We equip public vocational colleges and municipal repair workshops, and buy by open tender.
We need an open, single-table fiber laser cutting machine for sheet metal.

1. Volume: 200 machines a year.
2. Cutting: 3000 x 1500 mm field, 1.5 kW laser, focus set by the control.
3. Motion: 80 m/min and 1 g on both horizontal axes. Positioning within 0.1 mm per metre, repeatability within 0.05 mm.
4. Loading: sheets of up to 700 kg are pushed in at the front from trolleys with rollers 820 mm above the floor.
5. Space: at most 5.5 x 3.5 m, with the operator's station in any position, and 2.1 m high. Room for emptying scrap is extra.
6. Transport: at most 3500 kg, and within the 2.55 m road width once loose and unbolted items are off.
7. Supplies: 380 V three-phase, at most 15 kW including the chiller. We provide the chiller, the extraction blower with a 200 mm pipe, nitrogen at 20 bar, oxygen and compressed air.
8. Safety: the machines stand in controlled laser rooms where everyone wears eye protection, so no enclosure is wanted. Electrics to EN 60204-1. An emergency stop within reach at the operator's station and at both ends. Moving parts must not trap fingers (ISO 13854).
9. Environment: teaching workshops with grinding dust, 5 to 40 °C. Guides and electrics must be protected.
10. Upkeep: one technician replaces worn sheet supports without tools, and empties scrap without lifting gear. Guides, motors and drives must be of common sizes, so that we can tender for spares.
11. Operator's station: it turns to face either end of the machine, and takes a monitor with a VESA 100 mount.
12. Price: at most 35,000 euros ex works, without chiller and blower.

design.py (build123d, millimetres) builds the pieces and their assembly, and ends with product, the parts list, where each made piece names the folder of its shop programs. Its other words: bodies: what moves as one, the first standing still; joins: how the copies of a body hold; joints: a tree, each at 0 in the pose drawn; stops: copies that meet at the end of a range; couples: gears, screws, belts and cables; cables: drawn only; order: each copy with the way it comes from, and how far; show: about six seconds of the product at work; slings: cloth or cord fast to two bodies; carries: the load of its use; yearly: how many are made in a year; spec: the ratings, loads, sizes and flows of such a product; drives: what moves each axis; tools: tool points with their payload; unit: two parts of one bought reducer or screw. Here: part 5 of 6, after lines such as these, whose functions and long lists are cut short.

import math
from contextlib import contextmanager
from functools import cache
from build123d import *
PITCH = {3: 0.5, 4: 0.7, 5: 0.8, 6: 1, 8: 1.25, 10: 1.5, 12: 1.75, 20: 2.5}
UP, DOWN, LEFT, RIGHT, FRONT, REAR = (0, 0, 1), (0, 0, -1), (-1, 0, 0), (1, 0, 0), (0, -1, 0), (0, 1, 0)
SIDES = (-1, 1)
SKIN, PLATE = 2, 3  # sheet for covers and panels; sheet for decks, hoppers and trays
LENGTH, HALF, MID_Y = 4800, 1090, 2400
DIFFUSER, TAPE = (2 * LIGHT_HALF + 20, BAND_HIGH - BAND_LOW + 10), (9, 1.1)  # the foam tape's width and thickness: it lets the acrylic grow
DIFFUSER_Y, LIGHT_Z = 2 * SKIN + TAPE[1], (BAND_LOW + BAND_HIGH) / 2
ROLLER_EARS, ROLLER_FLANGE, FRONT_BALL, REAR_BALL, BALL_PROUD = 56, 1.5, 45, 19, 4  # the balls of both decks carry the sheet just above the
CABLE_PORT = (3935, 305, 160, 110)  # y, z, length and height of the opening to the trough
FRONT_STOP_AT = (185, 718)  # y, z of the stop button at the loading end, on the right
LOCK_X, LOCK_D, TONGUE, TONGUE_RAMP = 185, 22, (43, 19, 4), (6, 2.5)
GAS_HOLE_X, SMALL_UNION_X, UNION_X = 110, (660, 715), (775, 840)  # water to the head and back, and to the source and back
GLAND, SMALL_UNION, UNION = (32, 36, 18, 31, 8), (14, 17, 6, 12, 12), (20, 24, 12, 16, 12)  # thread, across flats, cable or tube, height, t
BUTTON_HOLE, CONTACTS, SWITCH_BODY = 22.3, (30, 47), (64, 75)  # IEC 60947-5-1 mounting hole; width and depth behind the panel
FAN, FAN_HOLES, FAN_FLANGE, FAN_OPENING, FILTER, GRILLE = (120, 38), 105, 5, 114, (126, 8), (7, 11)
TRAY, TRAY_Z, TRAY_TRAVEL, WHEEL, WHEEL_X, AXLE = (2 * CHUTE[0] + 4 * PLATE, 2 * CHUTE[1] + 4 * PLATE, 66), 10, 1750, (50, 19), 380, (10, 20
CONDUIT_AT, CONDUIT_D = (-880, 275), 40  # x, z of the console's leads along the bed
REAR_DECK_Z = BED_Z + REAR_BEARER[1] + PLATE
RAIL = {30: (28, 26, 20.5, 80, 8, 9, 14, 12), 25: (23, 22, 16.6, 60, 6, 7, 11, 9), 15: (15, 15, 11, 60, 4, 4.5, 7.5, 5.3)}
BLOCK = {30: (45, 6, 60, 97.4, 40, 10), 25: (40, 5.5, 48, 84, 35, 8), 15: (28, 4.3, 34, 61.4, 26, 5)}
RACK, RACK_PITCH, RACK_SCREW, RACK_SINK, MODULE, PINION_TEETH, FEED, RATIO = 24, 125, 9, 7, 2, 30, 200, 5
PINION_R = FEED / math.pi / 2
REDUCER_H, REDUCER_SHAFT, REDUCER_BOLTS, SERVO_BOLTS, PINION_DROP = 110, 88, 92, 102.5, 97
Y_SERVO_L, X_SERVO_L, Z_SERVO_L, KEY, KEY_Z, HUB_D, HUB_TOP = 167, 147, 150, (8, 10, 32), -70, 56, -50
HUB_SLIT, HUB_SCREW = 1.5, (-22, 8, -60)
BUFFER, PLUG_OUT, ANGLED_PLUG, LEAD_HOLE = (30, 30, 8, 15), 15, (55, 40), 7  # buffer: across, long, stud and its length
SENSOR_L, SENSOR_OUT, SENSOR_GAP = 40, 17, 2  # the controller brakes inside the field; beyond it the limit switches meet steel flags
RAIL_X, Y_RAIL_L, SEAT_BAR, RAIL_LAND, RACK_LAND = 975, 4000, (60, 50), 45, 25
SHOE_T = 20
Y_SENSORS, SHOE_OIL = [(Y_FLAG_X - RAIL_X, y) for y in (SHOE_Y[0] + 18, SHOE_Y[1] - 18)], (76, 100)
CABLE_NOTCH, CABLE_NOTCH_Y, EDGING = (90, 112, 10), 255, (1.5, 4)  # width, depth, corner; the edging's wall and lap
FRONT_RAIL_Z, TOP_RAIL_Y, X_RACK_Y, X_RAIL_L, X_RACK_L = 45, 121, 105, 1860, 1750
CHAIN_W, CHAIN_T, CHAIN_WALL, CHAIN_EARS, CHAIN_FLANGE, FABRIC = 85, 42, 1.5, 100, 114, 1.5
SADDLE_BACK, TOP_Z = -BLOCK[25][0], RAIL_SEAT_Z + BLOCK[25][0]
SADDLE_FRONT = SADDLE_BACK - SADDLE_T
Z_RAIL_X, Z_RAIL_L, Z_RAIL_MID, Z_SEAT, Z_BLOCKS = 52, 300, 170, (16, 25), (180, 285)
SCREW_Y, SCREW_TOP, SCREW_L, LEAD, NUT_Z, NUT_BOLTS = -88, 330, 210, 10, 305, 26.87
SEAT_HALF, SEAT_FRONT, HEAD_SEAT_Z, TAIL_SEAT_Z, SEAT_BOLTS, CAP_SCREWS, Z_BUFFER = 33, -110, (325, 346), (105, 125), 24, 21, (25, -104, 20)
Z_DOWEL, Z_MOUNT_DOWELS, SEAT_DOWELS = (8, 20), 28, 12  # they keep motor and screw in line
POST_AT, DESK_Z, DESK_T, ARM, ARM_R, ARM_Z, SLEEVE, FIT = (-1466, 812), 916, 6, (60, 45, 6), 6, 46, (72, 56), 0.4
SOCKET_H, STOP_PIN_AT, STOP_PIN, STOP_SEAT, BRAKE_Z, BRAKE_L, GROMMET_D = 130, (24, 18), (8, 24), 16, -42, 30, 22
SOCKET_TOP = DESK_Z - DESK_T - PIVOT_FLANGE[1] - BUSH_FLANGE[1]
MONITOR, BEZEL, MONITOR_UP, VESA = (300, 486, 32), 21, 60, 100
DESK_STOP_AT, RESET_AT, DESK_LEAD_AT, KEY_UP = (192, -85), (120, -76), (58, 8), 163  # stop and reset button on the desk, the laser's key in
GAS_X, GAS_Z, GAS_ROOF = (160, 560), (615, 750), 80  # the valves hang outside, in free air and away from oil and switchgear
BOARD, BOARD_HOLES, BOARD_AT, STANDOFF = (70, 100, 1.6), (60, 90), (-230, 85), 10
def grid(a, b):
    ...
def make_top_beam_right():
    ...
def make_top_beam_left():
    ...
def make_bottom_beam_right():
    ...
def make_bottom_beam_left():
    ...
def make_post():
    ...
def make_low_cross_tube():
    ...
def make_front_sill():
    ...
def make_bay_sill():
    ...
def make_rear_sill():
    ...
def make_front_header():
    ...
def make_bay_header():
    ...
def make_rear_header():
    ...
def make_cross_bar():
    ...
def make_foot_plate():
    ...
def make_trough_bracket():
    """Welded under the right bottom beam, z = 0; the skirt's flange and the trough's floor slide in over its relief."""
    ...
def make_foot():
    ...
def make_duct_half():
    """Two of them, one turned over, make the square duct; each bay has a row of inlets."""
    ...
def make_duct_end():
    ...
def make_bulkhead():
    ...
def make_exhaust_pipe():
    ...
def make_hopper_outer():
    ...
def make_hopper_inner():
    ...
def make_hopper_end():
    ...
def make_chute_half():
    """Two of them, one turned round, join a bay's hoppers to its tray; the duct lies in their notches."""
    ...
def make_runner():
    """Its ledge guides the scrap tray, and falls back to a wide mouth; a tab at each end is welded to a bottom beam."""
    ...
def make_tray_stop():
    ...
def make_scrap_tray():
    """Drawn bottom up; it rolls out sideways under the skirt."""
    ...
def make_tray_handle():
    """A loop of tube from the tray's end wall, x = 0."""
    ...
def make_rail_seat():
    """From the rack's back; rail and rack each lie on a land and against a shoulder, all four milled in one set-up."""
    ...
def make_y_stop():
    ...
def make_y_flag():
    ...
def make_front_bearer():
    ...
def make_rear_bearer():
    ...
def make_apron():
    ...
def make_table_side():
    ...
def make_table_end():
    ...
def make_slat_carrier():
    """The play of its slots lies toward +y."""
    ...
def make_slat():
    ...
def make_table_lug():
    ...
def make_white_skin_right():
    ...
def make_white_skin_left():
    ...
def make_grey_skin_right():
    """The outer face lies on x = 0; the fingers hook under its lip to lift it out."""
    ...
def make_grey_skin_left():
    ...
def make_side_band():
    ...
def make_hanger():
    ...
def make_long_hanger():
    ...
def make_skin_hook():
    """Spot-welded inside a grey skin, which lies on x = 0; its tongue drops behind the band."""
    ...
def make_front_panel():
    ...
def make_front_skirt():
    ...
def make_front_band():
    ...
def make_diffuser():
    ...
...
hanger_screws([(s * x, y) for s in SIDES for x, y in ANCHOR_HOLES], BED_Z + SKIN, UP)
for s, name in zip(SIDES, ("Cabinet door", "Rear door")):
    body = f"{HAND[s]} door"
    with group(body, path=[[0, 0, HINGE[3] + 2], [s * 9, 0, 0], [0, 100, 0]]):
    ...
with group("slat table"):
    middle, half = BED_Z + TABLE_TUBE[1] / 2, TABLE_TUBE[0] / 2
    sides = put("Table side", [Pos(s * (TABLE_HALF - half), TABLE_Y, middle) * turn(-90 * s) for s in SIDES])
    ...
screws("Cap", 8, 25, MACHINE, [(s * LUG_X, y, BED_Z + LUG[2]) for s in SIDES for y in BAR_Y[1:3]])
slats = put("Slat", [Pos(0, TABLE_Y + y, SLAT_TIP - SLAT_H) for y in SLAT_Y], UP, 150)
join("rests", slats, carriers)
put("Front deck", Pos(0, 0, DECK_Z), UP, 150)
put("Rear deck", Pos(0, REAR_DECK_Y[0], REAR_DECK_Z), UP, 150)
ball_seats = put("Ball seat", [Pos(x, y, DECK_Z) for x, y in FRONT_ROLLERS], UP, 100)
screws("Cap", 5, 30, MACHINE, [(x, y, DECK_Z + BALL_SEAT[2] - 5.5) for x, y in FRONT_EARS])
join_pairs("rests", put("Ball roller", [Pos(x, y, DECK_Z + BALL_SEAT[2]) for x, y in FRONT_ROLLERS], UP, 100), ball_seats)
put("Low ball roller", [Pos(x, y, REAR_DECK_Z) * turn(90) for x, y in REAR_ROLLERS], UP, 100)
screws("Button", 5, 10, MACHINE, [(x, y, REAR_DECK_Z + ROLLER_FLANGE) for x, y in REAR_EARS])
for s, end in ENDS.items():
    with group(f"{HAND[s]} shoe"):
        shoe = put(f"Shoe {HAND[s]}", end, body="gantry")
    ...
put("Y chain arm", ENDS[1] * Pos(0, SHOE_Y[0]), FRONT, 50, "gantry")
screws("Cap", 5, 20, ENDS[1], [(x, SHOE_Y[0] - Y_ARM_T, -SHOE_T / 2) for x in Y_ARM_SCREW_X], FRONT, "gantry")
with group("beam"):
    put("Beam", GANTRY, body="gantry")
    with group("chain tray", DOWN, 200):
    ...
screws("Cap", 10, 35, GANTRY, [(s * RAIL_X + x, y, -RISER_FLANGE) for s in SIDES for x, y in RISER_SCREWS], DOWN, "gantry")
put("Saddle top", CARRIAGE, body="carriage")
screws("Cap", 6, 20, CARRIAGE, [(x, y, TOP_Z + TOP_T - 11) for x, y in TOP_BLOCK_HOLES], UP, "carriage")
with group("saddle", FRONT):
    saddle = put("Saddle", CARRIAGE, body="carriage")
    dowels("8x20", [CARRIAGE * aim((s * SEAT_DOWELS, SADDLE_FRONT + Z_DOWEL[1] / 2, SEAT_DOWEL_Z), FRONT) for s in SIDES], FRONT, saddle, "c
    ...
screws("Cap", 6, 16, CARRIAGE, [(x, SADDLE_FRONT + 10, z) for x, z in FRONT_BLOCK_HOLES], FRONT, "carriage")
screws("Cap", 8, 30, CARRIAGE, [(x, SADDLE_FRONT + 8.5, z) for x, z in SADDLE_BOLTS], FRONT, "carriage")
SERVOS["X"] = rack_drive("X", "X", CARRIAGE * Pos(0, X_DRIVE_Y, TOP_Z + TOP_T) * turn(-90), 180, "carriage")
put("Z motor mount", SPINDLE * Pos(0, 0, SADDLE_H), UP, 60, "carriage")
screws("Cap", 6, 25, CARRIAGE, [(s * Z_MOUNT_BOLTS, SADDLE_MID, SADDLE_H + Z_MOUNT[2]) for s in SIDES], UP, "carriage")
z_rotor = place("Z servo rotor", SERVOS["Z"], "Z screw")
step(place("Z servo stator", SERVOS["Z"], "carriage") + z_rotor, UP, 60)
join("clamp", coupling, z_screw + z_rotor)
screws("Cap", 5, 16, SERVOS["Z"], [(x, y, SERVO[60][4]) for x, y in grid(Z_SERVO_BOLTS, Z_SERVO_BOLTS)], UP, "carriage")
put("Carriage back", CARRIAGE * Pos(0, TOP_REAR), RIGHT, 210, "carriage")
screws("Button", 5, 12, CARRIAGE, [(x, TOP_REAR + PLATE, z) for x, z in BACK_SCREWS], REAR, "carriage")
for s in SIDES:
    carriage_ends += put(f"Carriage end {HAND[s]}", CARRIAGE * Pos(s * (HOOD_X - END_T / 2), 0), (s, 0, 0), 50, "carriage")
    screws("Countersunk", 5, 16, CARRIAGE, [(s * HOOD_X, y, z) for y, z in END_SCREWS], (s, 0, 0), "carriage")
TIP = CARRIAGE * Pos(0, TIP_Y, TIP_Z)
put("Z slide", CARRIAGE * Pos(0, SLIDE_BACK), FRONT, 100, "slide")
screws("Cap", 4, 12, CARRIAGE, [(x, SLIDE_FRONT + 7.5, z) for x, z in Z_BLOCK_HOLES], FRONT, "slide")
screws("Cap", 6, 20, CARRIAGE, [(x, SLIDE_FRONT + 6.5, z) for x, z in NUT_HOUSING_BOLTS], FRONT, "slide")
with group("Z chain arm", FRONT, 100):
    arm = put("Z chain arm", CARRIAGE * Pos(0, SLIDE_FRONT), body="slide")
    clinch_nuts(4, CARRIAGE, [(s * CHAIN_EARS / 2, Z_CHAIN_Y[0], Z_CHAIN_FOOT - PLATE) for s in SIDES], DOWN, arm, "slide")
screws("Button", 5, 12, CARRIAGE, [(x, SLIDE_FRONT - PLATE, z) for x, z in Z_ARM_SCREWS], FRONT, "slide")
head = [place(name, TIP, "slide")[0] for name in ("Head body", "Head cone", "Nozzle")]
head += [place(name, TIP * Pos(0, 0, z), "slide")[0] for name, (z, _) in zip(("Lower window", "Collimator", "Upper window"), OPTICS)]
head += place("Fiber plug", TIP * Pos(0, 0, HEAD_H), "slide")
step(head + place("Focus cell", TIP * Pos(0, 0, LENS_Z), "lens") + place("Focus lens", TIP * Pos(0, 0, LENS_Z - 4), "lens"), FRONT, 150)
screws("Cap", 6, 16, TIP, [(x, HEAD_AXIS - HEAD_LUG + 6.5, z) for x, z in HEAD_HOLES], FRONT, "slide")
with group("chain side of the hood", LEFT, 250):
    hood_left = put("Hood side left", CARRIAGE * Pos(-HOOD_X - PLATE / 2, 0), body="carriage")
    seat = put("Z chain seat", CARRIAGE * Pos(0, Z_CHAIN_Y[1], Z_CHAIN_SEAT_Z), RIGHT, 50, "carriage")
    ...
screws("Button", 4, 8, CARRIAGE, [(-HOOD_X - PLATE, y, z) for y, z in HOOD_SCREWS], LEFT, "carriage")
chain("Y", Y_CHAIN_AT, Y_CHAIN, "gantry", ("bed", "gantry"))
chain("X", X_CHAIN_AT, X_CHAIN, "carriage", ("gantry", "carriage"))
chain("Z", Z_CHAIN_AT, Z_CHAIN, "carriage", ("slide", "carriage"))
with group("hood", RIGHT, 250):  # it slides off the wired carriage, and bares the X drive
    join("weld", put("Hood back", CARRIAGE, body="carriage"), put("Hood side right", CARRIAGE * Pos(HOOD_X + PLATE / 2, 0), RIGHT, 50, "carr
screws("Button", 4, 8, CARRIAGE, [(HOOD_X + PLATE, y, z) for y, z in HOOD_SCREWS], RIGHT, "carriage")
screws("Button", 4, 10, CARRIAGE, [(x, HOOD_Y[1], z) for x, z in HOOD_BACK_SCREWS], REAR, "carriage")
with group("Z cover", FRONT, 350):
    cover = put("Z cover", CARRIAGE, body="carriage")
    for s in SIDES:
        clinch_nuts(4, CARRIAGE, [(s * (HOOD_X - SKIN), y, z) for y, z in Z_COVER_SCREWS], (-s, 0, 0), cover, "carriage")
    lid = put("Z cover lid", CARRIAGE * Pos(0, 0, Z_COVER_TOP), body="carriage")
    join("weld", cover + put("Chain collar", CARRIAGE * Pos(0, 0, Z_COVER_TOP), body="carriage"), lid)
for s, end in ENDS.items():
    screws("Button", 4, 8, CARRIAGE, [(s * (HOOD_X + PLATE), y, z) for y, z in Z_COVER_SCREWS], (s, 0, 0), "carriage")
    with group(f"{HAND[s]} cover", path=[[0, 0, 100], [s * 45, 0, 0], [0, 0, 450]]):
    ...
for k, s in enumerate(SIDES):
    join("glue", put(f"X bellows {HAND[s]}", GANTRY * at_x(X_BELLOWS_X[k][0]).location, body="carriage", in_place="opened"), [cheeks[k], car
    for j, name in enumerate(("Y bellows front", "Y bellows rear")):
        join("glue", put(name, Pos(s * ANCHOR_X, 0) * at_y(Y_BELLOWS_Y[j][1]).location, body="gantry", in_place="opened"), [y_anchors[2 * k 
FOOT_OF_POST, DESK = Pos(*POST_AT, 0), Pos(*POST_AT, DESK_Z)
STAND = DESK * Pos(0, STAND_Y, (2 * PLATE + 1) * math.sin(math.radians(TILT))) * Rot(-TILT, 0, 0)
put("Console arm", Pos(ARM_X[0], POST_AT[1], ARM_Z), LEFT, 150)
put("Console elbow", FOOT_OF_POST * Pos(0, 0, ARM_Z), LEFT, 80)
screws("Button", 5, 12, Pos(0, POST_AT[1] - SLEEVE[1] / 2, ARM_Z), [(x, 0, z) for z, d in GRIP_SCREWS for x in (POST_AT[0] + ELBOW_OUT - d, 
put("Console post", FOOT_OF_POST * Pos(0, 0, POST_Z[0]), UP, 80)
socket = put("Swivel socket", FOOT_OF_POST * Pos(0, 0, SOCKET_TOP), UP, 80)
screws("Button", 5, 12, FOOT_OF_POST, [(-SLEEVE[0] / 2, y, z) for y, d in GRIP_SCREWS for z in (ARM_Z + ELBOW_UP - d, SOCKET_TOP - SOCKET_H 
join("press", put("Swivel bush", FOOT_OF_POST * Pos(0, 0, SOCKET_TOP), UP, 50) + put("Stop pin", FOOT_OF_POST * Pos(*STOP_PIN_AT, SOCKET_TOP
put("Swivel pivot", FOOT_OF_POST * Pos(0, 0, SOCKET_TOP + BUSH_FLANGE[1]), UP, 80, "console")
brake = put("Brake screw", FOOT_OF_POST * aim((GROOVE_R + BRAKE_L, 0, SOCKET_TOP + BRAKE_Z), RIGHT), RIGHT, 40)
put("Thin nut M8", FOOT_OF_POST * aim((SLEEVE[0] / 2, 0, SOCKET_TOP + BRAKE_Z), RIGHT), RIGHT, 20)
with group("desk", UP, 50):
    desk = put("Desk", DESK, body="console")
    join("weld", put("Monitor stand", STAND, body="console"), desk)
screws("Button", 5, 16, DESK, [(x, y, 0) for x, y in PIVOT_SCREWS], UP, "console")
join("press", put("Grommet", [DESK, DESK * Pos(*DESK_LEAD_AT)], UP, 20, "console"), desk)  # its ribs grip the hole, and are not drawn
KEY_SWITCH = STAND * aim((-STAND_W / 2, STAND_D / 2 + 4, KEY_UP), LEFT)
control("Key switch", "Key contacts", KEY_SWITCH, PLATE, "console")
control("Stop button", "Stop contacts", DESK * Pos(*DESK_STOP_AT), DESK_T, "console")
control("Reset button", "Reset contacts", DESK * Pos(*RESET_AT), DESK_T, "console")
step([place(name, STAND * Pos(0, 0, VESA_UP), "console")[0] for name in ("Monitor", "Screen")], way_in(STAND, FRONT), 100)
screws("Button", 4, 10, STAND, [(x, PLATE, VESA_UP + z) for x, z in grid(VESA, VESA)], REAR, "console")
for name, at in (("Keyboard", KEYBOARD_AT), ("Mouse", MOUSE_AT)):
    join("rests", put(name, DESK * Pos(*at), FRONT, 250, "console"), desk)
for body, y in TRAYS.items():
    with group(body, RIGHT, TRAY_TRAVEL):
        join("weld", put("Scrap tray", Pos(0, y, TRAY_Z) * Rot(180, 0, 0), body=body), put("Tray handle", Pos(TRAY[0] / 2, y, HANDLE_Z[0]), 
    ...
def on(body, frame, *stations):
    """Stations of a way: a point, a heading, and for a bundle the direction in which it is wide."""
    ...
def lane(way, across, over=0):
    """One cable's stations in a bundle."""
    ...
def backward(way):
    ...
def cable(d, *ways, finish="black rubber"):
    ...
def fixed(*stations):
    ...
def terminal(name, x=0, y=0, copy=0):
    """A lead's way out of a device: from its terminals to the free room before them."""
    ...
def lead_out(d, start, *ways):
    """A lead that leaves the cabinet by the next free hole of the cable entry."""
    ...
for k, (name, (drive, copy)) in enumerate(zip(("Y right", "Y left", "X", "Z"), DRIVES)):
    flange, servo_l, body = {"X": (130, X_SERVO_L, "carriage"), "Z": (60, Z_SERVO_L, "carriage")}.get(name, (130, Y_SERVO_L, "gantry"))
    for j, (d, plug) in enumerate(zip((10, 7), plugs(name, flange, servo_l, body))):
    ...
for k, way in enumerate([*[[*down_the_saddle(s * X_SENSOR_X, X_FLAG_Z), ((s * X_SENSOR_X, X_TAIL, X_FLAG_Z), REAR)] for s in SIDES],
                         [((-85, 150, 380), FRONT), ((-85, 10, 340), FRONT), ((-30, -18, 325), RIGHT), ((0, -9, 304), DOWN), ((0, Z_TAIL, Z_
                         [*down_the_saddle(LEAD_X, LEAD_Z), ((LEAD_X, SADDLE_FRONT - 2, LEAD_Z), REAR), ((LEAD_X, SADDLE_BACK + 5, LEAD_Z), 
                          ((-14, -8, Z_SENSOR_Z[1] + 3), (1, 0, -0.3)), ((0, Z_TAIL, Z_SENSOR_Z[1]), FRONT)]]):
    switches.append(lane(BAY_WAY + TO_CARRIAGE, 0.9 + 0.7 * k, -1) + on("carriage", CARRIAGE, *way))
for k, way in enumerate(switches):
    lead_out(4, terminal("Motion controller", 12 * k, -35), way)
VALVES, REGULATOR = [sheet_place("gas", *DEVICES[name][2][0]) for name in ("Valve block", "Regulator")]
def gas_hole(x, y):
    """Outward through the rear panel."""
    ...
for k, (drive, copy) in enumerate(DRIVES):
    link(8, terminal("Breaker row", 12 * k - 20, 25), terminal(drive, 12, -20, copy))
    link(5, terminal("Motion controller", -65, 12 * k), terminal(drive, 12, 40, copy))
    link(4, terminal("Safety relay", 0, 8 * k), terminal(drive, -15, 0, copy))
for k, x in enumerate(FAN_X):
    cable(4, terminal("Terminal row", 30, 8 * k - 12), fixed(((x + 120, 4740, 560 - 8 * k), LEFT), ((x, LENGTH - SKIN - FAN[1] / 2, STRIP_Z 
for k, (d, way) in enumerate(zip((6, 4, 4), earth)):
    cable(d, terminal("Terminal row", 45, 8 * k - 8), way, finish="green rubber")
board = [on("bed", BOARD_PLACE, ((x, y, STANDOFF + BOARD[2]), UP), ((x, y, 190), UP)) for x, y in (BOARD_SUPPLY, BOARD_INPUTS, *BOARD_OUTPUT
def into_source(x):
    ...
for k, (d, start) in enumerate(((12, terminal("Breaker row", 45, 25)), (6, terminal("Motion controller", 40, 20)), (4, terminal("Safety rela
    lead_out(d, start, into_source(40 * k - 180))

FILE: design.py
for k, x in enumerate(UNION_X):
    cable(12, on("bed", on_strip(x), ((0, 0, -UNION[4]), DOWN), ((0, 50, -60), REAR)), into_source(120 + 60 * k), finish="blue rubber")
lead_out(4, board[6], fixed(((400, 4660, 530), RIGHT)), backward(terminal("Oil pump", 0, 30)))
for k, (start, device, x, half) in enumerate([*[(board[3 + k], VALVES, 60 * k - 60, 35) for k in range(3)], (terminal("Motion controller", 0, 35), REGULATOR, 0, 30)]):
    lead_out(4, start, gas_hole(6 * k - 9, 7), fixed(((GAS_X[0], LENGTH + 30 + 6 * k, GAS_Z[0] + 15), (1, 0, -1))), on("bed", device, ((x - 20, half + 25, 26 + 6 * k), RIGHT), ((x, half, 26 + 6 * k), FRONT)))

# Along the bed to the light bar, the front stop button and the console
ALONG_BED = fixed(((-70, 4450, 520), FRONT, RIGHT), ((-450, 4120, 420), (-1, -0.4, -0.3), (0.4, -1, 0)), *[((CONDUIT_AT[0], y, CONDUIT_AT[1]), FRONT, RIGHT) for y in (3900, 1150)])
lead_out(4, board[7], lane(ALONG_BED, -0.5, 0.5), fixed(((CONDUIT_AT[0], DIFFUSER_Y + PLATE + LIGHT_BAR[0], LIGHT_Z), FRONT)))
lead_out(5, terminal("Safety relay", -12, 16), lane(ALONG_BED, -0.5, -0.5),
         fixed(((CONDUIT_AT[0] - 6, 400, CONDUIT_AT[1] + 6), FRONT), ((-780, 240, 520), (1, 0, 0.3)), ((700, 240, 540), RIGHT), ((860, 232, 670), (0.6, 0, 1)), ((930, 231, FRONT_STOP_AT[1]), RIGHT),
               ((1022, 231, FRONT_STOP_AT[1]), RIGHT)), on("bed", FRONT_STOP, ((CONTACTS[0] / 2, 0, 8 - CONTACTS[1]), LEFT)))
UP_THE_POST = (fixed(((-840, POST_AT[1] + 40, 150), (0, -0.5, -1), RIGHT), ((-890, POST_AT[1], ARM_Z), LEFT, FRONT), ((POST_AT[0] + 24, POST_AT[1], ARM_Z), LEFT, FRONT), ((*POST_AT, ARM_Z + 24), UP, FRONT),
                     ((*POST_AT, SOCKET_TOP - SOCKET_H), UP, FRONT)) + on("console", DESK, ((0, 0, 5), UP, FRONT)))
lead_out(7, terminal("Computer", -80, -20), lane(ALONG_BED, 0.5, -0.5), lane(UP_THE_POST, 0.3), on("console", STAND, ((0, 28, VESA_UP - VESA - 30), UP), ((0, 0, VESA_UP - VESA), FRONT)))
lead_out(6, terminal("Safety relay", 12, 16), lane(ALONG_BED, 0.5, 0.5), lane(UP_THE_POST, -0.3), on("console", KEY_SWITCH, ((0, CONTACTS[0] / 2, -PLATE - CONTACTS[1] + 10), FRONT)))
UNDER_DESK = -DESK_T - CONTACTS[1]
cable(6, on("console", KEY_SWITCH, ((0, 0, -PLATE - CONTACTS[1]), DOWN)), on("console", DESK, ((*DESK_LEAD_AT, 40), DOWN), ((*DESK_LEAD_AT, -15), DOWN), ((RESET_AT[0], RESET_AT[1] + CONTACTS[0] / 2, UNDER_DESK + 10), FRONT)))
cable(5, on("console", DESK, *[((x - s * CONTACTS[0] / 2, y, UNDER_DESK + 10), RIGHT) for s, (x, y) in zip(SIDES, (RESET_AT, DESK_STOP_AT))]))


if __name__ == "__main__":
    assembly = Compound(children=[
        *[at * make_bottom_beam_left() for at in AT["Bottom beam left"]],  # Bottom beam left
        *[at * make_bottom_beam_right() for at in AT["Bottom beam right"]],  # Bottom beam right
        *[at * make_front_sill() for at in AT["Front sill"]],  # Front sill
        *[at * make_low_cross_tube() for at in AT["Low cross tube"]],  # Low cross tube
        *[at * make_bay_sill() for at in AT["Bay sill"]],  # Bay sill
        *[at * make_rear_sill() for at in AT["Rear sill"]],  # Rear sill
        *[at * make_runner() for at in AT["Runner"]],  # Runner
        *[at * make_tray_stop() for at in AT["Tray stop"]],  # Tray stop
        *[at * make_post() for at in AT["Post"]],  # Post
        *[at * make_foot_plate() for at in AT["Foot plate"]],  # Foot plate
        *[at * make_trough_bracket() for at in AT["Trough bracket"]],  # Trough bracket
        *[at * make_duct_half() for at in AT["Duct half"]],  # Duct half
        *[at * make_bulkhead() for at in AT["Bulkhead"]],  # Bulkhead
        *[at * make_duct_end() for at in AT["Duct end"]],  # Duct end
        *[at * make_exhaust_pipe() for at in AT["Exhaust pipe"]],  # Exhaust pipe
        *[at * make_hopper_outer() for at in AT["Hopper outer"]],  # Hopper outer
        *[at * make_hopper_inner() for at in AT["Hopper inner"]],  # Hopper inner
        *[at * make_hopper_end() for at in AT["Hopper end"]],  # Hopper end
        *[at * make_chute_half() for at in AT["Chute half"]],  # Chute half
        *[at * make_top_beam_left() for at in AT["Top beam left"]],  # Top beam left
        *[at * make_top_beam_right() for at in AT["Top beam right"]],  # Top beam right
        *[at * make_front_header() for at in AT["Front header"]],  # Front header
        *[at * make_bay_header() for at in AT["Bay header"]],  # Bay header
        *[at * make_rear_header() for at in AT["Rear header"]],  # Rear header
        *[at * make_cross_bar() for at in AT["Cross bar"]],  # Cross bar
        *[at * make_rail_seat() for at in AT["Rail seat"]],  # Rail seat
        *[at * make_y_stop() for at in AT["Y stop"]],  # Y stop
        *[at * make_apron() for at in AT["Apron"]],  # Apron
        *[at * make_y_flag() for at in AT["Y flag"]],  # Y flag
        *[at * make_front_bearer() for at in AT["Front bearer"]],  # Front bearer
        *[at * make_rear_bearer() for at in AT["Rear bearer"]],  # Rear bearer

        *[at * make_edging(CONDUIT_D, CONDUIT_D, CONDUIT_D / 2, PLATE) for at in AT["Bulkhead edging"]],  # Bulkhead edging
        *[at * make_foot() for at in AT["Foot"]],  # Foot
        *[at * make_foot_stud() for at in AT["Foot stud"]],  # Foot stud
        *[at * make_nut(20, 30, 18) for at in AT["Nut M20"]],  # Nut M20
        *[at * make_arm_flange() for at in AT["Arm flange"]],  # Arm flange
        *[at * make_arm_sleeve() for at in AT["Arm sleeve"]],  # Arm sleeve
        *[at * make_cap_screw(6, 30) for at in AT["Cap screw M6x30"]],  # Cap screw M6x30
        *[at * make_bay_floor() for at in AT["Bay floor"]],  # Bay floor
        *[at * make_device("Laser source") for at in AT["Laser source"]],  # Laser source
        *[at * make_device("Oil pump") for at in AT["Oil pump"]],  # Oil pump
        *[at * make_cap_screw(4, 5) for at in AT["Cap screw M4x5"]],  # Cap screw M4x5
        *[at * make_button_screw(6, 10) for at in AT["Button screw M6x10"]],  # Button screw M6x10
        *[at * make_rack(Y_RAIL_L) for at in AT["Y rack"]],  # Y rack
        *[at * make_rail(30, Y_RAIL_L) for at in AT["Y rail"]],  # Y rail
        *[at * make_cap_screw(8, 30) for at in AT["Cap screw M8x30"]],  # Cap screw M8x30
        *[at * make_block(30) for at in AT["Y block"]],  # Y block
        *[at * make_buffer(*BUFFER) for at in AT["Buffer"]],  # Buffer
        *[at * make_guard_left() for at in AT["Guard left"]],  # Guard left
        *[at * make_guard_right() for at in AT["Guard right"]],  # Guard right
        *[at * make_white_skin_left() for at in AT["White skin left"]],  # White skin left
        *[at * make_weld_stud() for at in AT["Weld stud"]],  # Weld stud
        *[at * make_hanger() for at in AT["Hanger"]],  # Hanger
        *[at * make_side_band() for at in AT["Side band"]],  # Side band
        *[at * make_flange_nut() for at in AT["Flange nut"]],  # Flange nut
        *[at * make_grey_skin_left() for at in AT["Grey skin left"]],  # Grey skin left
        *[at * make_skin_hook() for at in AT["Skin hook"]],  # Skin hook
        *[at * make_white_skin_right() for at in AT["White skin right"]],  # White skin right
        *[at * make_edging(*CABLE_PORT[2:], 30, SKIN) for at in AT["Port edging"]],  # Port edging
        *[at * make_grey_skin_right() for at in AT["Grey skin right"]],  # Grey skin right
        *[at * make_front_band() for at in AT["Front band"]],  # Front band
        *[at * make_foam_tape() for at in AT["Foam tape"]],  # Foam tape
        *[at * make_diffuser() for at in AT["Diffuser"]],  # Diffuser
        *[at * make_light_bar() for at in AT["Light bar"]],  # Light bar
        *[at * make_front_skirt() for at in AT["Front skirt"]],  # Front skirt
        *[at * make_front_panel() for at in AT["Front panel"]],  # Front panel
        *[at * make_stop_button() for at in AT["Stop button"]],  # Stop button
        *[at * make_contact_block(*CONTACTS) for at in AT["Stop contacts"]],  # Stop contacts
        *[at * make_cabinet_floor() for at in AT["Cabinet floor"]],  # Cabinet floor
        *[at * make_cabinet_roof() for at in AT["Cabinet roof"]],  # Cabinet roof
        *[at * make_cabinet_side_left() for at in AT["Cabinet side left"]],  # Cabinet side left
        *[at * make_cabinet_side_right() for at in AT["Cabinet side right"]],  # Cabinet side right
        *[at * make_rear_panel() for at in AT["Rear panel"]],  # Rear panel
        *[at * make_long_hanger() for at in AT["Long hanger"]],  # Long hanger
        *[at * make_hinge_pin_half() for at in AT["Hinge pin half"]],  # Hinge pin half
        *[at * make_door_gasket() for at in AT["Door gasket"]],  # Door gasket
        *[at * make_cable_entry() for at in AT["Cable entry"]],  # Cable entry
        *[at * make_edging(CONDUIT_D, CONDUIT_D, CONDUIT_D / 2, SKIN) for at in AT["Gas hole edging"]],  # Gas hole edging
        *[at * make_clinch_stud() for at in AT["Clinch stud"]],  # Clinch stud
        *[at * make_switch_knob() for at in AT["Main switch knob"]],  # Main switch knob
        *[at * make_contact_block(*SWITCH_BODY) for at in AT["Main switch"]],  # Main switch
        *[at * make_wall_fitting(*GLAND) for at in AT["Cable gland"]],  # Cable gland
        *[at * make_nut(*GLAND[:2], 4) for at in AT["Lock nut M32"]],  # Lock nut M32
        *[at * make_wall_fitting(*SMALL_UNION) for at in AT["Bulkhead union 6"]],  # Bulkhead union 6
        *[at * make_nut(*SMALL_UNION[:2], 4) for at in AT["Lock nut M14"]],  # Lock nut M14
        *[at * make_wall_fitting(*UNION) for at in AT["Bulkhead union 12"]],  # Bulkhead union 12
        *[at * make_nut(*UNION[:2], 4) for at in AT["Lock nut M20"]],  # Lock nut M20
        *[at * make_fan() for at in AT["Fan"]],  # Fan
        *[at * make_air_filter() for at in AT["Air filter"]],  # Air filter
        *[at * make_button_screw(4, 16) for at in AT["Button screw M4x16"]],  # Button screw M4x16
        *[at * make_clinch_nut(5) for at in AT["Clinch nut M5"]],  # Clinch nut M5
        *[at * make_gas_panel() for at in AT["Gas panel"]],  # Gas panel
        *[at * make_button_screw(5, 10) for at in AT["Button screw M5x10"]],  # Button screw M5x10
        *[at * make_device("Valve block") for at in AT["Valve block"]],  # Valve block
        *[at * make_device("Regulator") for at in AT["Regulator"]],  # Regulator
        *[at * make_electrical_panel() for at in AT["Electrical panel"]],  # Electrical panel
        *[at * make_device("Servo drive") for at in AT["Servo drive"]],  # Servo drive
        *[at * make_device("Z servo drive") for at in AT["Z servo drive"]],  # Z servo drive
        *[at * make_device("Breaker row") for at in AT["Breaker row"]],  # Breaker row
        *[at * make_device("Contactor") for at in AT["Contactor"]],  # Contactor
        *[at * make_device("Safety relay") for at in AT["Safety relay"]],  # Safety relay
        *[at * make_device("Terminal row") for at in AT["Terminal row"]],  # Terminal row
        *[at * make_device("Motion controller") for at in AT["Motion controller"]],  # Motion controller
        *[at * make_standoff() for at in AT["Standoff"]],  # Standoff
        *[at * make_interface_board() for at in AT["Interface board"]],  # Interface board
        *[at * make_cap_screw(3, 6) for at in AT["Cap screw M3x6"]],  # Cap screw M3x6
        *[at * make_device("Computer") for at in AT["Computer"]],  # Computer
        *[at * make_device("Power supply") for at in AT["Power supply"]],  # Power supply
        *[at * make_device("Height controller") for at in AT["Height controller"]],  # Height controller
        *[at * make_button_screw(6, 16) for at in AT["Button screw M6x16"]],  # Button screw M6x16
        *[at * make_earth_stud() for at in AT["Earth stud"]],  # Earth stud
        *[at * make_chain_trough() for at in AT["Chain trough"]],  # Chain trough
        *[at * make_chain_anchor() for at in AT["Chain anchor"]],  # Chain anchor
        *[at * make_clinch_nut(4) for at in AT["Clinch nut M4"]],  # Clinch nut M4
        *[at * make_trough_end() for at in AT["Trough end"]],  # Trough end
        *[at * make_bellows_anchor() for at in AT["Bellows anchor"]],  # Bellows anchor
        *[at * make_cabinet_door() for at in AT["Cabinet door"]],  # Cabinet door
        *[at * make_hinge_door_half() for at in AT["Hinge door half"]],  # Hinge door half
        *[at * make_lock_barrel() for at in AT["Lock barrel"]],  # Lock barrel
        *[at * make_nut(LOCK_D, 27, 4) for at in AT["Lock nut M22"]],  # Lock nut M22
        *[at * make_lock_tongue() for at in AT["Lock tongue"]],  # Lock tongue
        *[at * make_button_screw(4, 12) for at in AT["Button screw M4x12"]],  # Button screw M4x12
        *[at * make_rear_door() for at in AT["Rear door"]],  # Rear door
        *[at * make_table_side() for at in AT["Table side"]],  # Table side
        *[at * make_table_end() for at in AT["Table end"]],  # Table end
        *[at * make_slat_carrier() for at in AT["Slat carrier"]],  # Slat carrier
        *[at * make_table_lug() for at in AT["Table lug"]],  # Table lug
        *[at * make_cap_screw(8, 25) for at in AT["Cap screw M8x25"]],  # Cap screw M8x25
        *[at * make_slat() for at in AT["Slat"]],  # Slat
        *[at * make_front_deck() for at in AT["Front deck"]],  # Front deck
        *[at * make_rear_deck() for at in AT["Rear deck"]],  # Rear deck
        *[at * make_ball_seat() for at in AT["Ball seat"]],  # Ball seat
        *[at * make_heavy_ball_roller() for at in AT["Ball roller"]],  # Ball roller
        *[at * make_ball_roller(REAR_DECK_Z, REAR_BALL) for at in AT["Low ball roller"]],  # Low ball roller
        *[at * make_shoe_left() for at in AT["Shoe left"]],  # Shoe left
        *[at * make_striker() for at in AT["Striker"]],  # Striker
        *[at * make_pinion_guard() for at in AT["Pinion guard"]],  # Pinion guard
        *[at * make_dowel(12, 36) for at in AT["Dowel 12x36"]],  # Dowel 12x36
        *[at * make_inner_wall() for at in AT["Inner wall"]],  # Inner wall
        *[at * make_cap_screw(8, 20) for at in AT["Cap screw M8x20"]],  # Cap screw M8x20
        *[at * make_riser() for at in AT["Riser"]],  # Riser
        *[at * make_cap_screw(10, 35) for at in AT["Cap screw M10x35"]],  # Cap screw M10x35
        *[at * make_reducer_output() for at in AT["Reducer output"]],  # Reducer output
        *[at * make_reducer_input() for at in AT["Reducer input"]],  # Reducer input
        *[at * make_reducer_housing() for at in AT["Reducer housing"]],  # Reducer housing
        *[at * make_motor_plate() for at in AT["Motor plate"]],  # Motor plate
        *[at * make_cap_screw(8, 16) for at in AT["Cap screw M8x16"]],  # Cap screw M8x16
        *[at * make_key() for at in AT["Key"]],  # Key
        *[at * make_pinion() for at in AT["Y pinion"]],  # Y pinion
        *[at * make_cap_screw(6, 20) for at in AT["Cap screw M6x20"]],  # Cap screw M6x20
        *[at * make_washer() for at in AT["Washer"]],  # Washer
        *[at * make_jack_block() for at in AT["Jack block"]],  # Jack block
        *[at * make_nut(5, 8, 2.5) for at in AT["Thin nut M5"]],  # Thin nut M5
        *[at * make_cap_screw(5, 30) for at in AT["Cap screw M5x30"]],  # Cap screw M5x30
        *[at * make_rotor(130, Y_SERVO_L) for at in AT["Y servo rotor"]],  # Y servo rotor
        *[at * make_stator(130, Y_SERVO_L) for at in AT["Y servo stator"]],  # Y servo stator
        *[at * make_shoe_right() for at in AT["Shoe right"]],  # Shoe right
        *[at * make_sensor() for at in AT["Proximity switch"]],  # Proximity switch
        *[at * make_nut(12, 15, 2.5) for at in AT["Lock nut M12"]],  # Lock nut M12
        *[at * make_y_chain_arm() for at in AT["Y chain arm"]],  # Y chain arm
        *[at * make_cap_screw(5, 20) for at in AT["Cap screw M5x20"]],  # Cap screw M5x20
        *[at * make_beam() for at in AT["Beam"]],  # Beam
        *[at * make_tray_arm() for at in AT["Tray arm"]],  # Tray arm
        *[at * make_chain_tray() for at in AT["Chain tray"]],  # Chain tray
        *[at * make_rack(X_RACK_L) for at in AT["X rack"]],  # X rack
        *[at * make_rail(25, X_RAIL_L) for at in AT["X rail"]],  # X rail
        *[at * make_cap_screw(6, 25) for at in AT["Cap screw M6x25"]],  # Cap screw M6x25
        *[at * make_block(25) for at in AT["X block"]],  # X block
        *[at * make_x_stop_left() for at in AT["X stop left"]],  # X stop left
        *[at * make_cap_screw(6, 55) for at in AT["Cap screw M6x55"]],  # Cap screw M6x55
        *[at * make_x_stop_right() for at in AT["X stop right"]],  # X stop right
        *[at * make_x_flag() for at in AT["X flag"]],  # X flag
        *[at * make_countersunk_screw(5, 35) for at in AT["Countersunk screw M5x35"]],  # Countersunk screw M5x35
        *[at * make_saddle_top() for at in AT["Saddle top"]],  # Saddle top
        *[at * make_saddle() for at in AT["Saddle"]],  # Saddle
        *[at * make_dowel(*Z_DOWEL) for at in AT["Dowel 8x20"]],  # Dowel 8x20
        *[at * make_z_rail_seat() for at in AT["Z rail seat"]],  # Z rail seat
        *[at * make_rail(15, Z_RAIL_L) for at in AT["Z rail"]],  # Z rail
        *[at * make_cap_screw(4, 45) for at in AT["Cap screw M4x45"]],  # Cap screw M4x45
        *[at * make_block(15) for at in AT["Z block"]],  # Z block
        *[at * make_nut_housing() for at in AT["Nut housing"]],  # Nut housing
        *[at * make_ball_screw() for at in AT["Ball screw"]],  # Ball screw
        *[at * make_ball_nut() for at in AT["Ball nut"]],  # Ball nut
        *[at * make_z_head_seat() for at in AT["Z head seat"]],  # Z head seat
        *[at * make_buffer(10, Z_BUFFER[2], 4, 6) for at in AT["Z buffer"]],  # Z buffer
        *[at * make_inner_ring(12, 17) for at in AT["Bearing 7001 inner ring"]],  # Bearing 7001 inner ring
        *[at * make_outer_ring(17, 28) for at in AT["Bearing 7001 outer ring"]],  # Bearing 7001 outer ring
        *[at * make_z_tail_seat() for at in AT["Z tail seat"]],  # Z tail seat
        *[at * make_inner_ring(10, 15) for at in AT["Bearing 6000 inner ring"]],  # Bearing 6000 inner ring
        *[at * make_outer_ring(15, 26) for at in AT["Bearing 6000 outer ring"]],  # Bearing 6000 outer ring
        *[at * make_circlip() for at in AT["Circlip"]],  # Circlip
        *[at * make_bearing_cap() for at in AT["Bearing cap"]],  # Bearing cap
        *[at * make_bearing_spacer() for at in AT["Bearing spacer"]],  # Bearing spacer
        *[at * make_nut(12, 19, 8) for at in AT["Bearing lock nut"]],  # Bearing lock nut
        *[at * make_coupling() for at in AT["Coupling"]],  # Coupling
        *[at * make_cap_screw(6, 16) for at in AT["Cap screw M6x16"]],  # Cap screw M6x16
        *[at * make_pinion() for at in AT["X pinion"]],  # X pinion
        *[at * make_rotor(130, X_SERVO_L) for at in AT["X servo rotor"]],  # X servo rotor
        *[at * make_stator(130, X_SERVO_L, True) for at in AT["X servo stator"]],  # X servo stator
        *[at * make_z_motor_mount() for at in AT["Z motor mount"]],  # Z motor mount
        *[at * make_rotor(60, Z_SERVO_L) for at in AT["Z servo rotor"]],  # Z servo rotor
        *[at * make_stator(60, Z_SERVO_L) for at in AT["Z servo stator"]],  # Z servo stator
        *[at * make_cap_screw(5, 16) for at in AT["Cap screw M5x16"]],  # Cap screw M5x16
        *[at * make_carriage_back() for at in AT["Carriage back"]],  # Carriage back
        *[at * make_button_screw(5, 12) for at in AT["Button screw M5x12"]],  # Button screw M5x12
        *[at * make_carriage_end_left() for at in AT["Carriage end left"]],  # Carriage end left
        *[at * make_countersunk_screw(5, 16) for at in AT["Countersunk screw M5x16"]],  # Countersunk screw M5x16
        *[at * make_carriage_end_right() for at in AT["Carriage end right"]],  # Carriage end right
        *[at * make_z_slide() for at in AT["Z slide"]],  # Z slide
        *[at * make_cap_screw(4, 12) for at in AT["Cap screw M4x12"]],  # Cap screw M4x12
        *[at * make_z_chain_arm() for at in AT["Z chain arm"]],  # Z chain arm
        *[at * make_head_body() for at in AT["Head body"]],  # Head body
        *[at * make_head_cone() for at in AT["Head cone"]],  # Head cone
        *[at * make_nozzle() for at in AT["Nozzle"]],  # Nozzle
        *[at * make_optic(OPTICS[0][1]) for at in AT["Lower window"]],  # Lower window
        *[at * make_optic(OPTICS[1][1]) for at in AT["Collimator"]],  # Collimator
        *[at * make_optic(OPTICS[2][1]) for at in AT["Upper window"]],  # Upper window
        *[at * make_fiber_plug() for at in AT["Fiber plug"]],  # Fiber plug
        *[at * make_focus_cell() for at in AT["Focus cell"]],  # Focus cell
        *[at * make_optic(8) for at in AT["Focus lens"]],  # Focus lens
        *[at * make_hood_side_left() for at in AT["Hood side left"]],  # Hood side left
        *[at * make_z_chain_seat() for at in AT["Z chain seat"]],  # Z chain seat
        *[at * make_button_screw(4, 8) for at in AT["Button screw M4x8"]],  # Button screw M4x8
        *[at * make_chain(*Y_CHAIN) for at in AT["Y chain"]],  # Y chain
        *[at * make_cap_screw(4, 8) for at in AT["Cap screw M4x8"]],  # Cap screw M4x8
        *[at * make_chain(*X_CHAIN) for at in AT["X chain"]],  # X chain
        *[at * make_chain(*Z_CHAIN) for at in AT["Z chain"]],  # Z chain
        *[at * make_hood_back() for at in AT["Hood back"]],  # Hood back
        *[at * make_hood_side_right() for at in AT["Hood side right"]],  # Hood side right
        *[at * make_button_screw(4, 10) for at in AT["Button screw M4x10"]],  # Button screw M4x10
        *[at * make_z_cover() for at in AT["Z cover"]],  # Z cover
        *[at * make_z_cover_lid() for at in AT["Z cover lid"]],  # Z cover lid
        *[at * make_chain_collar() for at in AT["Chain collar"]],  # Chain collar
        *[at * make_cover_shell_left() for at in AT["Cover shell left"]],  # Cover shell left
        *[at * make_cover_front() for at in AT["Cover front"]],  # Cover front
        *[at * make_cover_rear() for at in AT["Cover rear"]],  # Cover rear
        *[at * make_cover_step() for at in AT["Cover step"]],  # Cover step
        *[at * make_cover_cheek() for at in AT["Cover cheek"]],  # Cover cheek
        *[at * make_edging(CABLE_NOTCH[0], 2 * CABLE_NOTCH[1], CABLE_NOTCH[2], SKIN, True) for at in AT["Roof edging"]],  # Roof edging
        *[at * make_vent_strip_left() for at in AT["Vent strip left"]],  # Vent strip left
        *[at * make_cover_shell_right() for at in AT["Cover shell right"]],  # Cover shell right
        *[at * make_vent_strip_right() for at in AT["Vent strip right"]],  # Vent strip right
        *[at * make_x_bellows(0) for at in AT["X bellows left"]],  # X bellows left
        *[at * make_y_bellows(0) for at in AT["Y bellows front"]],  # Y bellows front
        *[at * make_y_bellows(1) for at in AT["Y bellows rear"]],  # Y bellows rear
        *[at * make_x_bellows(1) for at in AT["X bellows right"]],  # X bellows right
        *[at * make_console_arm() for at in AT["Console arm"]],  # Console arm
        *[at * make_console_elbow() for at in AT["Console elbow"]],  # Console elbow
        *[at * make_console_post() for at in AT["Console post"]],  # Console post
        *[at * make_swivel_socket() for at in AT["Swivel socket"]],  # Swivel socket
        *[at * make_swivel_bush() for at in AT["Swivel bush"]],  # Swivel bush
        *[at * make_dowel(*STOP_PIN) for at in AT["Stop pin"]],  # Stop pin
        *[at * make_swivel_pivot() for at in AT["Swivel pivot"]],  # Swivel pivot
        *[at * make_brake_screw() for at in AT["Brake screw"]],  # Brake screw
        *[at * make_nut(8, 13, 4) for at in AT["Thin nut M8"]],  # Thin nut M8
        *[at * make_desk() for at in AT["Desk"]],  # Desk
        *[at * make_monitor_stand() for at in AT["Monitor stand"]],  # Monitor stand
        *[at * make_button_screw(5, 16) for at in AT["Button screw M5x16"]],  # Button screw M5x16
        *[at * make_grommet() for at in AT["Grommet"]],  # Grommet
        *[at * make_key_switch() for at in AT["Key switch"]],  # Key switch
        *[at * make_contact_block(*CONTACTS) for at in AT["Key contacts"]],  # Key contacts
        *[at * make_reset_button() for at in AT["Reset button"]],  # Reset button
        *[at * make_contact_block(*CONTACTS) for at in AT["Reset contacts"]],  # Reset contacts
        *[at * make_monitor_case() for at in AT["Monitor"]],  # Monitor
        *[at * make_screen() for at in AT["Screen"]],  # Screen
        *[at * make_keyboard() for at in AT["Keyboard"]],  # Keyboard
        *[at * make_mouse() for at in AT["Mouse"]],  # Mouse
        *[at * make_scrap_tray() for at in AT["Scrap tray"]],  # Scrap tray
        *[at * make_tray_handle() for at in AT["Tray handle"]],  # Tray handle
        *[at * make_wheel() for at in AT["Wheel"]],  # Wheel
        *[at * make_axle() for at in AT["Axle"]],  # Axle
        *[at * make_nut(8, 13, 6.8) for at in AT["Nut M8"]],  # Nut M8
    ])


# ================================================================ The product

WHITE, GREY, BLACK, FRAME = "#f1f2f3 paint", "#b2b5b8 paint", "#161616 paint", "#3a3d40 paint"

MADE = [
    ("mild steel S235", FRAME, "Top beam left, Top beam right, Bottom beam left, Bottom beam right, Post, Front sill, Low cross tube, Bay sill, Rear sill, Front header, Bay header, "
     "Rear header, Cross bar, Foot plate, Trough bracket, Duct half, Duct end, Bulkhead, Exhaust pipe, Hopper outer, Hopper inner, Hopper end, Chute half, Runner, Tray stop, Y stop, Y flag, Front bearer, Rear bearer, Apron"),
    ("mild steel S235", "steel", "Rail seat, Slat carrier"),
    ("mild steel S235", "#9b9ea1 paint", "Table side, Table end, Table lug"),
    ("mild steel S235", "blackened steel", "Slat"),
    ("mild steel S235", BLACK, "Foot, Tray arm, Y chain arm, Striker, Tray handle"),
    ("mild steel S235", "zinc steel", "Jack block, Bearing cap, X flag"),
    ("mild steel S235", WHITE, "Desk"),
    ("steel DC01", WHITE, "White skin left, White skin right, Front skirt, Front deck, Rear deck, Rear panel, Rear door, Cabinet door, Cabinet floor, Cabinet roof, Cabinet side left, "
     "Cabinet side right, Chain trough, Trough end, Hanger, Long hanger, Cover shell left, Cover shell right, Cover front, Cover rear, Cover step, Cover cheek, Inner wall, Monitor stand"),
    ("steel DC01", GREY, "Grey skin left, Grey skin right, Skin hook, Front panel, Vent strip left, Vent strip right, Guard left, Guard right"),
    ("steel DC01", BLACK, "Side band, Front band, Scrap tray, Bellows anchor, Chain anchor, Chain tray, Pinion guard, Carriage back"),
    ("galvanised steel DX51D", "zinc steel", "Bay floor, Electrical panel, Gas panel"),
    ("aluminium 6063-T6", "aluminium", "Beam, Riser"),
    ("aluminium 6063-T6", "#9b9ea1 paint", "Console post, Console arm, Arm sleeve"),
    ("aluminium 6061-T6", "#9b9ea1 paint", "Arm flange"),
    ("aluminium 6061-T6", "black anodised aluminium", "Shoe left, Shoe right"),
    ("aluminium 6061-T6", "aluminium", "Motor plate, X stop left, X stop right, Saddle, Saddle top, Carriage end left, Carriage end right, Z rail seat, "
     "Z head seat, Z tail seat, Nut housing, Z motor mount, Z slide, Console elbow, Swivel socket, Swivel pivot, Ball seat"),
    ("aluminium 5052-H32", WHITE, "Hood side left, Hood side right, Hood back, Z chain seat"),
    ("aluminium 5052-H32", "#c9cbce paint", "Z cover, Z cover lid, Chain collar, Z chain arm"),
    ("acetal (POM)", "black plastic", "Swivel bush"),
    ("acrylic", "#19c8c0 plastic", "Diffuser"),
    ("FR4", "green plastic", "Interface board"),
]
PIECES = {name: {"folder": name.lower().replace(" ", "_"), "material": material, "finish": finish} for material, finish, names in MADE for name in names.split(", ")}
PIECES |= {name: {"bought": standard, "finish": "zinc steel" if "Button" in name else "blackened steel"} for name, standard in SCREWS.items()}
PIECES |= {name: {"bought": standard} for name, standard in (("Nut M20", "ISO4032 M20"), ("Foot stud", f"ROD M20x{FOOT_STUD_L}"), ("Washer", "ISO7089 M8"),
                                                             ("Nut M8", "ISO4032 M8"), ("Thin nut M5", "ISO4035 M5"), ("Thin nut M8", "ISO4035 M8"), ("Dowel 12x36", "ISO2338 12x36"), ("Dowel 8x20", "ISO2338 8x20"),
                                                             ("Clinch nut M4", "CLINCH M4"), ("Clinch nut M5", "CLINCH M5"), ("Clinch stud", "STUD M5x12"),
                                                             ("Bearing 6000 inner ring", "BEARING 6000"), ("Bearing 6000 outer ring", "BEARING 6000"))}


def bought(name, what, material, finish, grams, threads=(), **words):
    PIECES[name] = {"bought": what, "material": material, "finish": finish, "grams": grams, **({"threads": list(threads)} if threads else {}), **words}


def thread(d, start, end, male=False, pitch=None):
    return {"male": male, "d": d, "pitch": pitch or PITCH[d], "from": list(start), "to": list(end)}


def upright(d, z0, z1, spots=((0, 0),), **words):
    return [thread(d, (x, y, z0), (x, y, z1), **words) for x, y in spots]


PIECES["Saddle"]["threads"] = [thread(12, (x, SADDLE_FRONT, z), (x, SADDLE_BACK, z), pitch=1) for x, z in SADDLE_SENSORS]
PIECES["Shoe right"]["threads"] = upright(12, 0, -SHOE_T, Y_SENSORS, pitch=1)
STEEL, LIGHT, HARD = "mild steel S235", "aluminium 6061-T6", "bearing steel 100Cr6"
bought("Weld stud", "weld stud M5 x 12, ISO 13918 PT, steel 4.8, unplated", STEEL, "steel", 1.6, upright(5, 2, 12, male=True))
bought("Flange nut", "serrated flange nut M5, class 8, zinc plated, DIN 6923", STEEL, "zinc steel", 2.1, upright(5, 0, 5))
bought("Lock nut M12", "hex lock nut M12x1, 15 across flats, 2.5 high", "brass C360", "nickel", 2, upright(12, 0, 2.5, pitch=1))
bought("Brake screw", f"set screw M8 x {BRAKE_L} with nylon tip", STEEL, "blackened steel", 9, upright(8, 2 - BRAKE_L, 0, male=True))
bought("Stop pin", "hardened dowel pin 8 m6 x 24, steel, ISO 8734", HARD, "ground steel", 9)
bought("Standoff", "hexagon standoff M3 x 10, male-female, brass", "brass C360", "brass", 2, upright(3, -6, 0, male=True) + upright(3, STANDOFF, STANDOFF - 6))
bought("Earth stud", "earth stud M6 with ring lug, lock washers and nuts", "brass C360", "brass", 16, upright(6, -14, 0, male=True))
bought("Grommet", "cable grommet for a 22 mm hole, 16 mm bore", "rubber", "black rubber", 2)
for name, length in (("Port edging", 490), ("Roof edging", 290), ("Bulkhead edging", 125), ("Gas hole edging", 125)):
    bought(name, f"clip-on edge protector, U section, {length} long", "rubber", "black rubber", 0.03 * length)
bought("Fan", "axial fan 120 x 120 x 38, 24 V 7 W, 185 m3/h, with tapped corners", "PA6", "black plastic", 300, upright(4, 0, FAN_FLANGE, grid(FAN_HOLES, FAN_HOLES)))
bought("Air filter", "filter grille for a 120 mm fan, with fine mat, IP54", "ABS", "light grey plastic", 60)
bought("Cable entry", "push-in cable entry plate for 32 leads, IP54", "rubber", "grey rubber", 130)
bought("Door gasket", "self-adhesive door gasket 12 x 4.5, closed-cell EPDM foam", "foam", "black rubber", 20)
for name in ("Hinge pin half", "Hinge door half"):
    bought(name, "weld-on lift-off hinge 60 x 12, pin 7", STEEL, WHITE, 38)
what = "quarter-turn cabinet lock for a 22 mm hole, square key 7, with sprung detent, IP65"
bought("Lock barrel", what, "zinc", "chrome", 50, upright(LOCK_D, 0.1 - LOCK_GRIP, 0, male=True, pitch=1.5))
bought("Lock tongue", what, STEEL, "zinc steel", 48)
bought("Lock nut M22", "hex lock nut M22x1.5, 27 across flats, 4 high", STEEL, "zinc steel", 8, upright(LOCK_D, 0, 4, pitch=1.5))
bought("Wheel", "polyamide wheel 50 x 19, plain bore 10, 50 kg", "PA6", "black plastic", 34)
bought("Axle", "shoulder screw 10 x 20, M8, ISO 7379", "alloy steel 42CrMo4", "blackened steel", 27, upright(8, -AXLE[2], 0, male=True))
bought("Buffer", "polyurethane buffer 30 x 30, stud M8", "rubber", "black rubber", 40, upright(BUFFER[2], -BUFFER[3], 0, male=True))
bought("Z buffer", "polyurethane buffer 10 x 20, stud M4", "rubber", "black rubber", 4, upright(4, -6, 0, male=True))
bought("Ball roller", "ball transfer unit, 45 mm ball, 62 mm body with rim, 600 kg", STEEL, "zinc steel", 900)
bought("Low ball roller", "ball transfer unit, 19 mm ball, two-hole flange, 35 kg", STEEL, "zinc steel", 100)
for axis, size, length, per_metre, grams in (("Y", 30, Y_RAIL_L, 4470, 880), ("X", 25, X_RAIL_L, 3210, 510), ("Z", 15, Z_RAIL_L, 1450, 180)):
    what, (height, _, _, _, holes, depth) = f"profile rail and carriage {size}, standard, {length} long", BLOCK[size]
    bought(f"{axis} rail", what, HARD, "ground steel", per_metre * length / 1000)
    bought(f"{axis} block", what, HARD, "ground steel", grams, upright(RAIL[size][4], height, height - depth, grid(holes, holes)))
for axis, length, kw, grams in (("Y", Y_RAIL_L, 1.5, 7800), ("X", X_RACK_L, 1, 6500)):
    what = f"helical rack and pinion set, module {MODULE}, {PINION_TEETH} teeth, hardened and ground, {length} long"
    bought(f"{axis} rack", what, "steel C45", "ground steel", 4.1 * length)
    bought(f"{axis} pinion", what, "case-hardening steel 16MnCr5", "ground steel", 690, [thread(6, (HUB_SCREW[0], -HUB_SLIT / 2, HUB_SCREW[2]), (HUB_SCREW[0], -17, HUB_SCREW[2]))])
    what = f"AC servo motor {kw} kW, 2000 rpm, {kw * 4.78:.1f} N m, 130 flange, with 17-bit absolute encoder" + ", elbow plugs" * (axis == "X")
    bought(f"{axis} servo stator", what, LIGHT, BLACK, 0.72 * grams)
    bought(f"{axis} servo rotor", what, STEEL, "bright steel", 0.28 * grams)
what = f"planetary reducer {RATIO}:1, size 115, keyed output, clamp hub input"
bought("Reducer housing", what, LIGHT, "aluminium", 4300, upright(8, 0, 15, grid(REDUCER_BOLTS, REDUCER_BOLTS)) + upright(8, REDUCER_H, REDUCER_H - 16, grid(SERVO_BOLTS, SERVO_BOLTS)))
bought("Reducer output", what, "alloy steel 42CrMo4", "bright steel", 1950)
bought("Reducer input", what, "alloy steel 42CrMo4", "bright steel", 620)
bought("Key", "feather key 10 x 8 x 32 with round ends, supplied with the reducer", "steel C45", "bright steel", 19)
what = "AC servo motor 400 W, 3000 rpm, 1.27 N m, 60 flange, with 17-bit absolute encoder and 24 V holding brake"
bought("Z servo stator", what, LIGHT, BLACK, 1350)
bought("Z servo rotor", what, STEEL, "bright steel", 450)
what = f"ball screw and nut 16 x {LEAD}, thread {SCREW_L} long, 10.8 kN"
bought("Ball screw", what, HARD, "bright steel", 370, upright(12, 20, 36, male=True, pitch=1))  # the lock nut's thread runs on under the spacer
bought("Ball nut", what, HARD, "grey steel", 241)
bought("Bearing 7001 inner ring", "angular contact bearing 7001, 12 x 28 x 8", HARD, "bright steel", 7)
bought("Bearing 7001 outer ring", "angular contact bearing 7001, 12 x 28 x 8", HARD, "bright steel", 16)
bought("Bearing spacer", "ground spacer ring 12 x 16 x 6", "steel C45", "bright steel", 4)
bought("Bearing lock nut", "bearing lock nut M12x1 with locking screw, 19 across flats, 8 high", "steel C45", "blackened steel", 12, upright(12, 0, 8, pitch=1))
bought("Circlip", "retaining ring for a 10 mm shaft, supplied with the ball screw", "spring steel", "blackened steel", 0.4)
bought("Coupling", "disc coupling 32 x 35 with clamp hubs, bores 10 and 14, 4 N m", LIGHT, "aluminium", 55)
bought("Proximity switch", "inductive proximity switch M12x1, 24 V, PNP, NC, 4 mm", "brass C360", "nickel", 25, upright(12, -SENSOR_L, -0.5, male=True, pitch=1))
for name, grams in (("Y bellows front", 700), ("Y bellows rear", 900), ("X bellows left", 1300), ("X bellows right", 1350)):
    bought(name, f"pleated way cover, flame-resistant fabric, {name}", "fabric", "#0c0c0c fabric", grams)
for axis, grams in (("Y", 3400), ("X", 1900), ("Z", 850)):
    bought(f"{axis} chain", f"closed cable chain {CHAIN_W} x {CHAIN_T} with end brackets, {axis} axis", "PA6", "#222222 plastic", grams, flexible=True)
what = "auto-focus fiber laser cutting head 3 kW, F150, with water-cooled QBH bayonet connector, 24 V focus motor and capacitive height sensor"
for name, material, finish, grams in (("Head body", LIGHT, "#2b2b2d paint", 2900), ("Head cone", LIGHT, "#d98a1e paint", 210), ("Nozzle", "copper", "copper", 20), ("Focus cell", LIGHT, "aluminium", 80),
                                      ("Focus lens", "glass", "clear", 12), ("Collimator", "glass", "clear", 12), ("Lower window", "glass", "clear", 8), ("Upper window", "glass", "clear", 6),
                                      ("Fiber plug", "stainless steel 304", "stainless steel", 250)):
    bought(name, what, material, finish, grams)
for name, what, finish, grams in (
        ("Servo drive", "servo drive 400 V 3-phase 1.5 kW, 5.4 A, 16 A peak, with safe torque off and dynamic brake", "#2c2c2e plastic", 2700),
        ("Z servo drive", "servo drive 230 V 400 W, 2.8 A, 9 A peak, with safe torque off", "#2c2c2e plastic", 1100),
        ("Breaker row", "circuit breakers on one rail: main 3-pole C 40 A, drives 3-pole C 16 A, source C 32 A, controls C 6 A", "light grey plastic", 950),
        ("Contactor", "contactor 3-pole 400 V 40 A, coil 24 V", "dark grey plastic", 500),
        ("Safety relay", "safety relay 24 V, two channels, monitored reset, 6 A contacts: three instant, three delayed by 0.5 s", "yellow plastic", 190),
        ("Terminal row", "terminal row for neutral, earth and 24 V, with fuse terminals: one of 6.3 A for safety relay and interface board, the others 2 A", "grey plastic", 250),
        ("Power supply", "enclosed power supply 230 V to 24 V 6.5 A 150 W", "zinc steel", 480),
        ("Motion controller", "four-axis laser motion controller 24 V 20 W", "#1f4f8f plastic", 600),
        ("Computer", "fanless industrial computer 230 V 90 W, with a 24 V outlet for its monitor", "#2c2c2e paint", 3500),
        ("Height controller", "capacitive height controller 24 V 10 W", "#2c2c2e paint", 700),
        ("Laser source", "fiber laser source 1.5 kW, 1080 nm, 230 V 5 kW, water-cooled, with two-channel interlock and remote key input", GREY, 36000),
        ("Valve block", "three gas solenoid valves 24 V 8 W with check valves, 25 bar", "brass", 1900),
        ("Regulator", "proportional gas regulator 0 to 10 bar, 24 V 4 W", "aluminium", 600),
        ("Oil pump", "timed lubrication pump 24 V 20 W, 1 litre", "#d8d2b4 plastic", 2100)):
    bought(name, what, "ABS" if "plastic" in finish else LIGHT, finish, grams)
for outside, inside, what, colour in (("Stop button", "Stop contacts", "mushroom emergency stop for a 22 mm hole, with screw-on block of 2 NC contacts", "red plastic"),
                                      ("Reset button", "Reset contacts", "flush push button for a 22 mm hole, with screw-on block of 1 NO contact", "blue plastic"),
                                      ("Key switch", "Key contacts", "key switch for a 22 mm hole, key free when off, with screw-on block of 2 NO contacts", "black plastic"),
                                      ("Main switch knob", "Main switch", "lockable main switch 3-pole 400 V 40 A, 22 mm hole", "red plastic")):
    bought(outside, what, "PA6", colour, 35, upright(22, -13, -0.5, male=True, pitch=1.5))
    bought(inside, what, "PA6", "grey plastic", 60, upright(22, 0, 13, pitch=1.5))
for name, what, (d, across_flats, _, _, tail), pitch, grams in (
        ("Cable gland", "brass cable gland M32 x 1.5, cable 14 to 21 mm, IP68, inlet of the 380 V mains lead", GLAND, 1.5, 110),
        ("Bulkhead union 6", "push-in bulkhead union M14 x 1 for 6 mm tube", SMALL_UNION, 1, 22),
        ("Bulkhead union 12", "push-in bulkhead union M20 x 1.5 for 12 mm tube, 25 bar", UNION, 1.5, 45)):
    bought(name, what, "brass C360", "nickel", grams, upright(d, -tail, 0, male=True, pitch=pitch))
    bought(f"Lock nut M{d}", f"hex lock nut M{d}x{pitch}, {across_flats} across flats, 4 high", "brass C360", "nickel", round(grams / 8), upright(d, 0, 4, pitch=pitch))
bought("Foam tape", f"double-sided acrylic foam tape {TAPE[0]} x {TAPE[1]}, {DIFFUSER[0]} long", "foam", "grey rubber", 14)
bought("Light bar", "LED light bar 24 V 18 W, teal, self-adhesive", "PC", "#19c8c0 plastic", 350)
what = "22 inch monitor in a steel case, 24 V 25 W, VESA 100"
bought("Monitor", what, STEEL, WHITE, 4200, [thread(4, (x, 0, z), (x, -10, z)) for x, z in grid(VESA, VESA)])
bought("Screen", what, "glass", "#050505 plastic", 900)
bought("Keyboard", "wireless keyboard", "ABS", "black plastic", 550)
bought("Mouse", "wireless mouse", "ABS", "black plastic", 90)


def joint(name, kind, on, moves, at, axis, span=None, **words):
    return {"name": name, "type": kind, "on": on, "moves": moves, "at": list(at.position), "axis": list(axis), **({"range": list(span)} if span else {}), **words}


def in_head(point, up):
    return list((TIP * Pos(point) * Pos(0, 0, up)).position)


RACK_DRIVES = [("Y left", "gantry", "y", -1, "Y", 1), ("Y right", "gantry", "y", 1, "Y", 2), ("X", "carriage", "x", 1, "X", 1)]
THRUST = {kw: round(kw * 4775 * RATIO * 0.95 / PINION_R) for kw in (1, 1.5)}  # N at the rack, from a 2000 rpm servo
FEED_RATE, Z_THRUST = 2000 / 60 / RATIO * FEED, round(1270 * 2 * math.pi * 0.9 / LEAD)

product = {
    "name": "Fiber laser cutting machine 3015",
    "yearly": 200,
    "pieces": PIECES,
    "bodies": BODIES,
    "joins": JOINS,
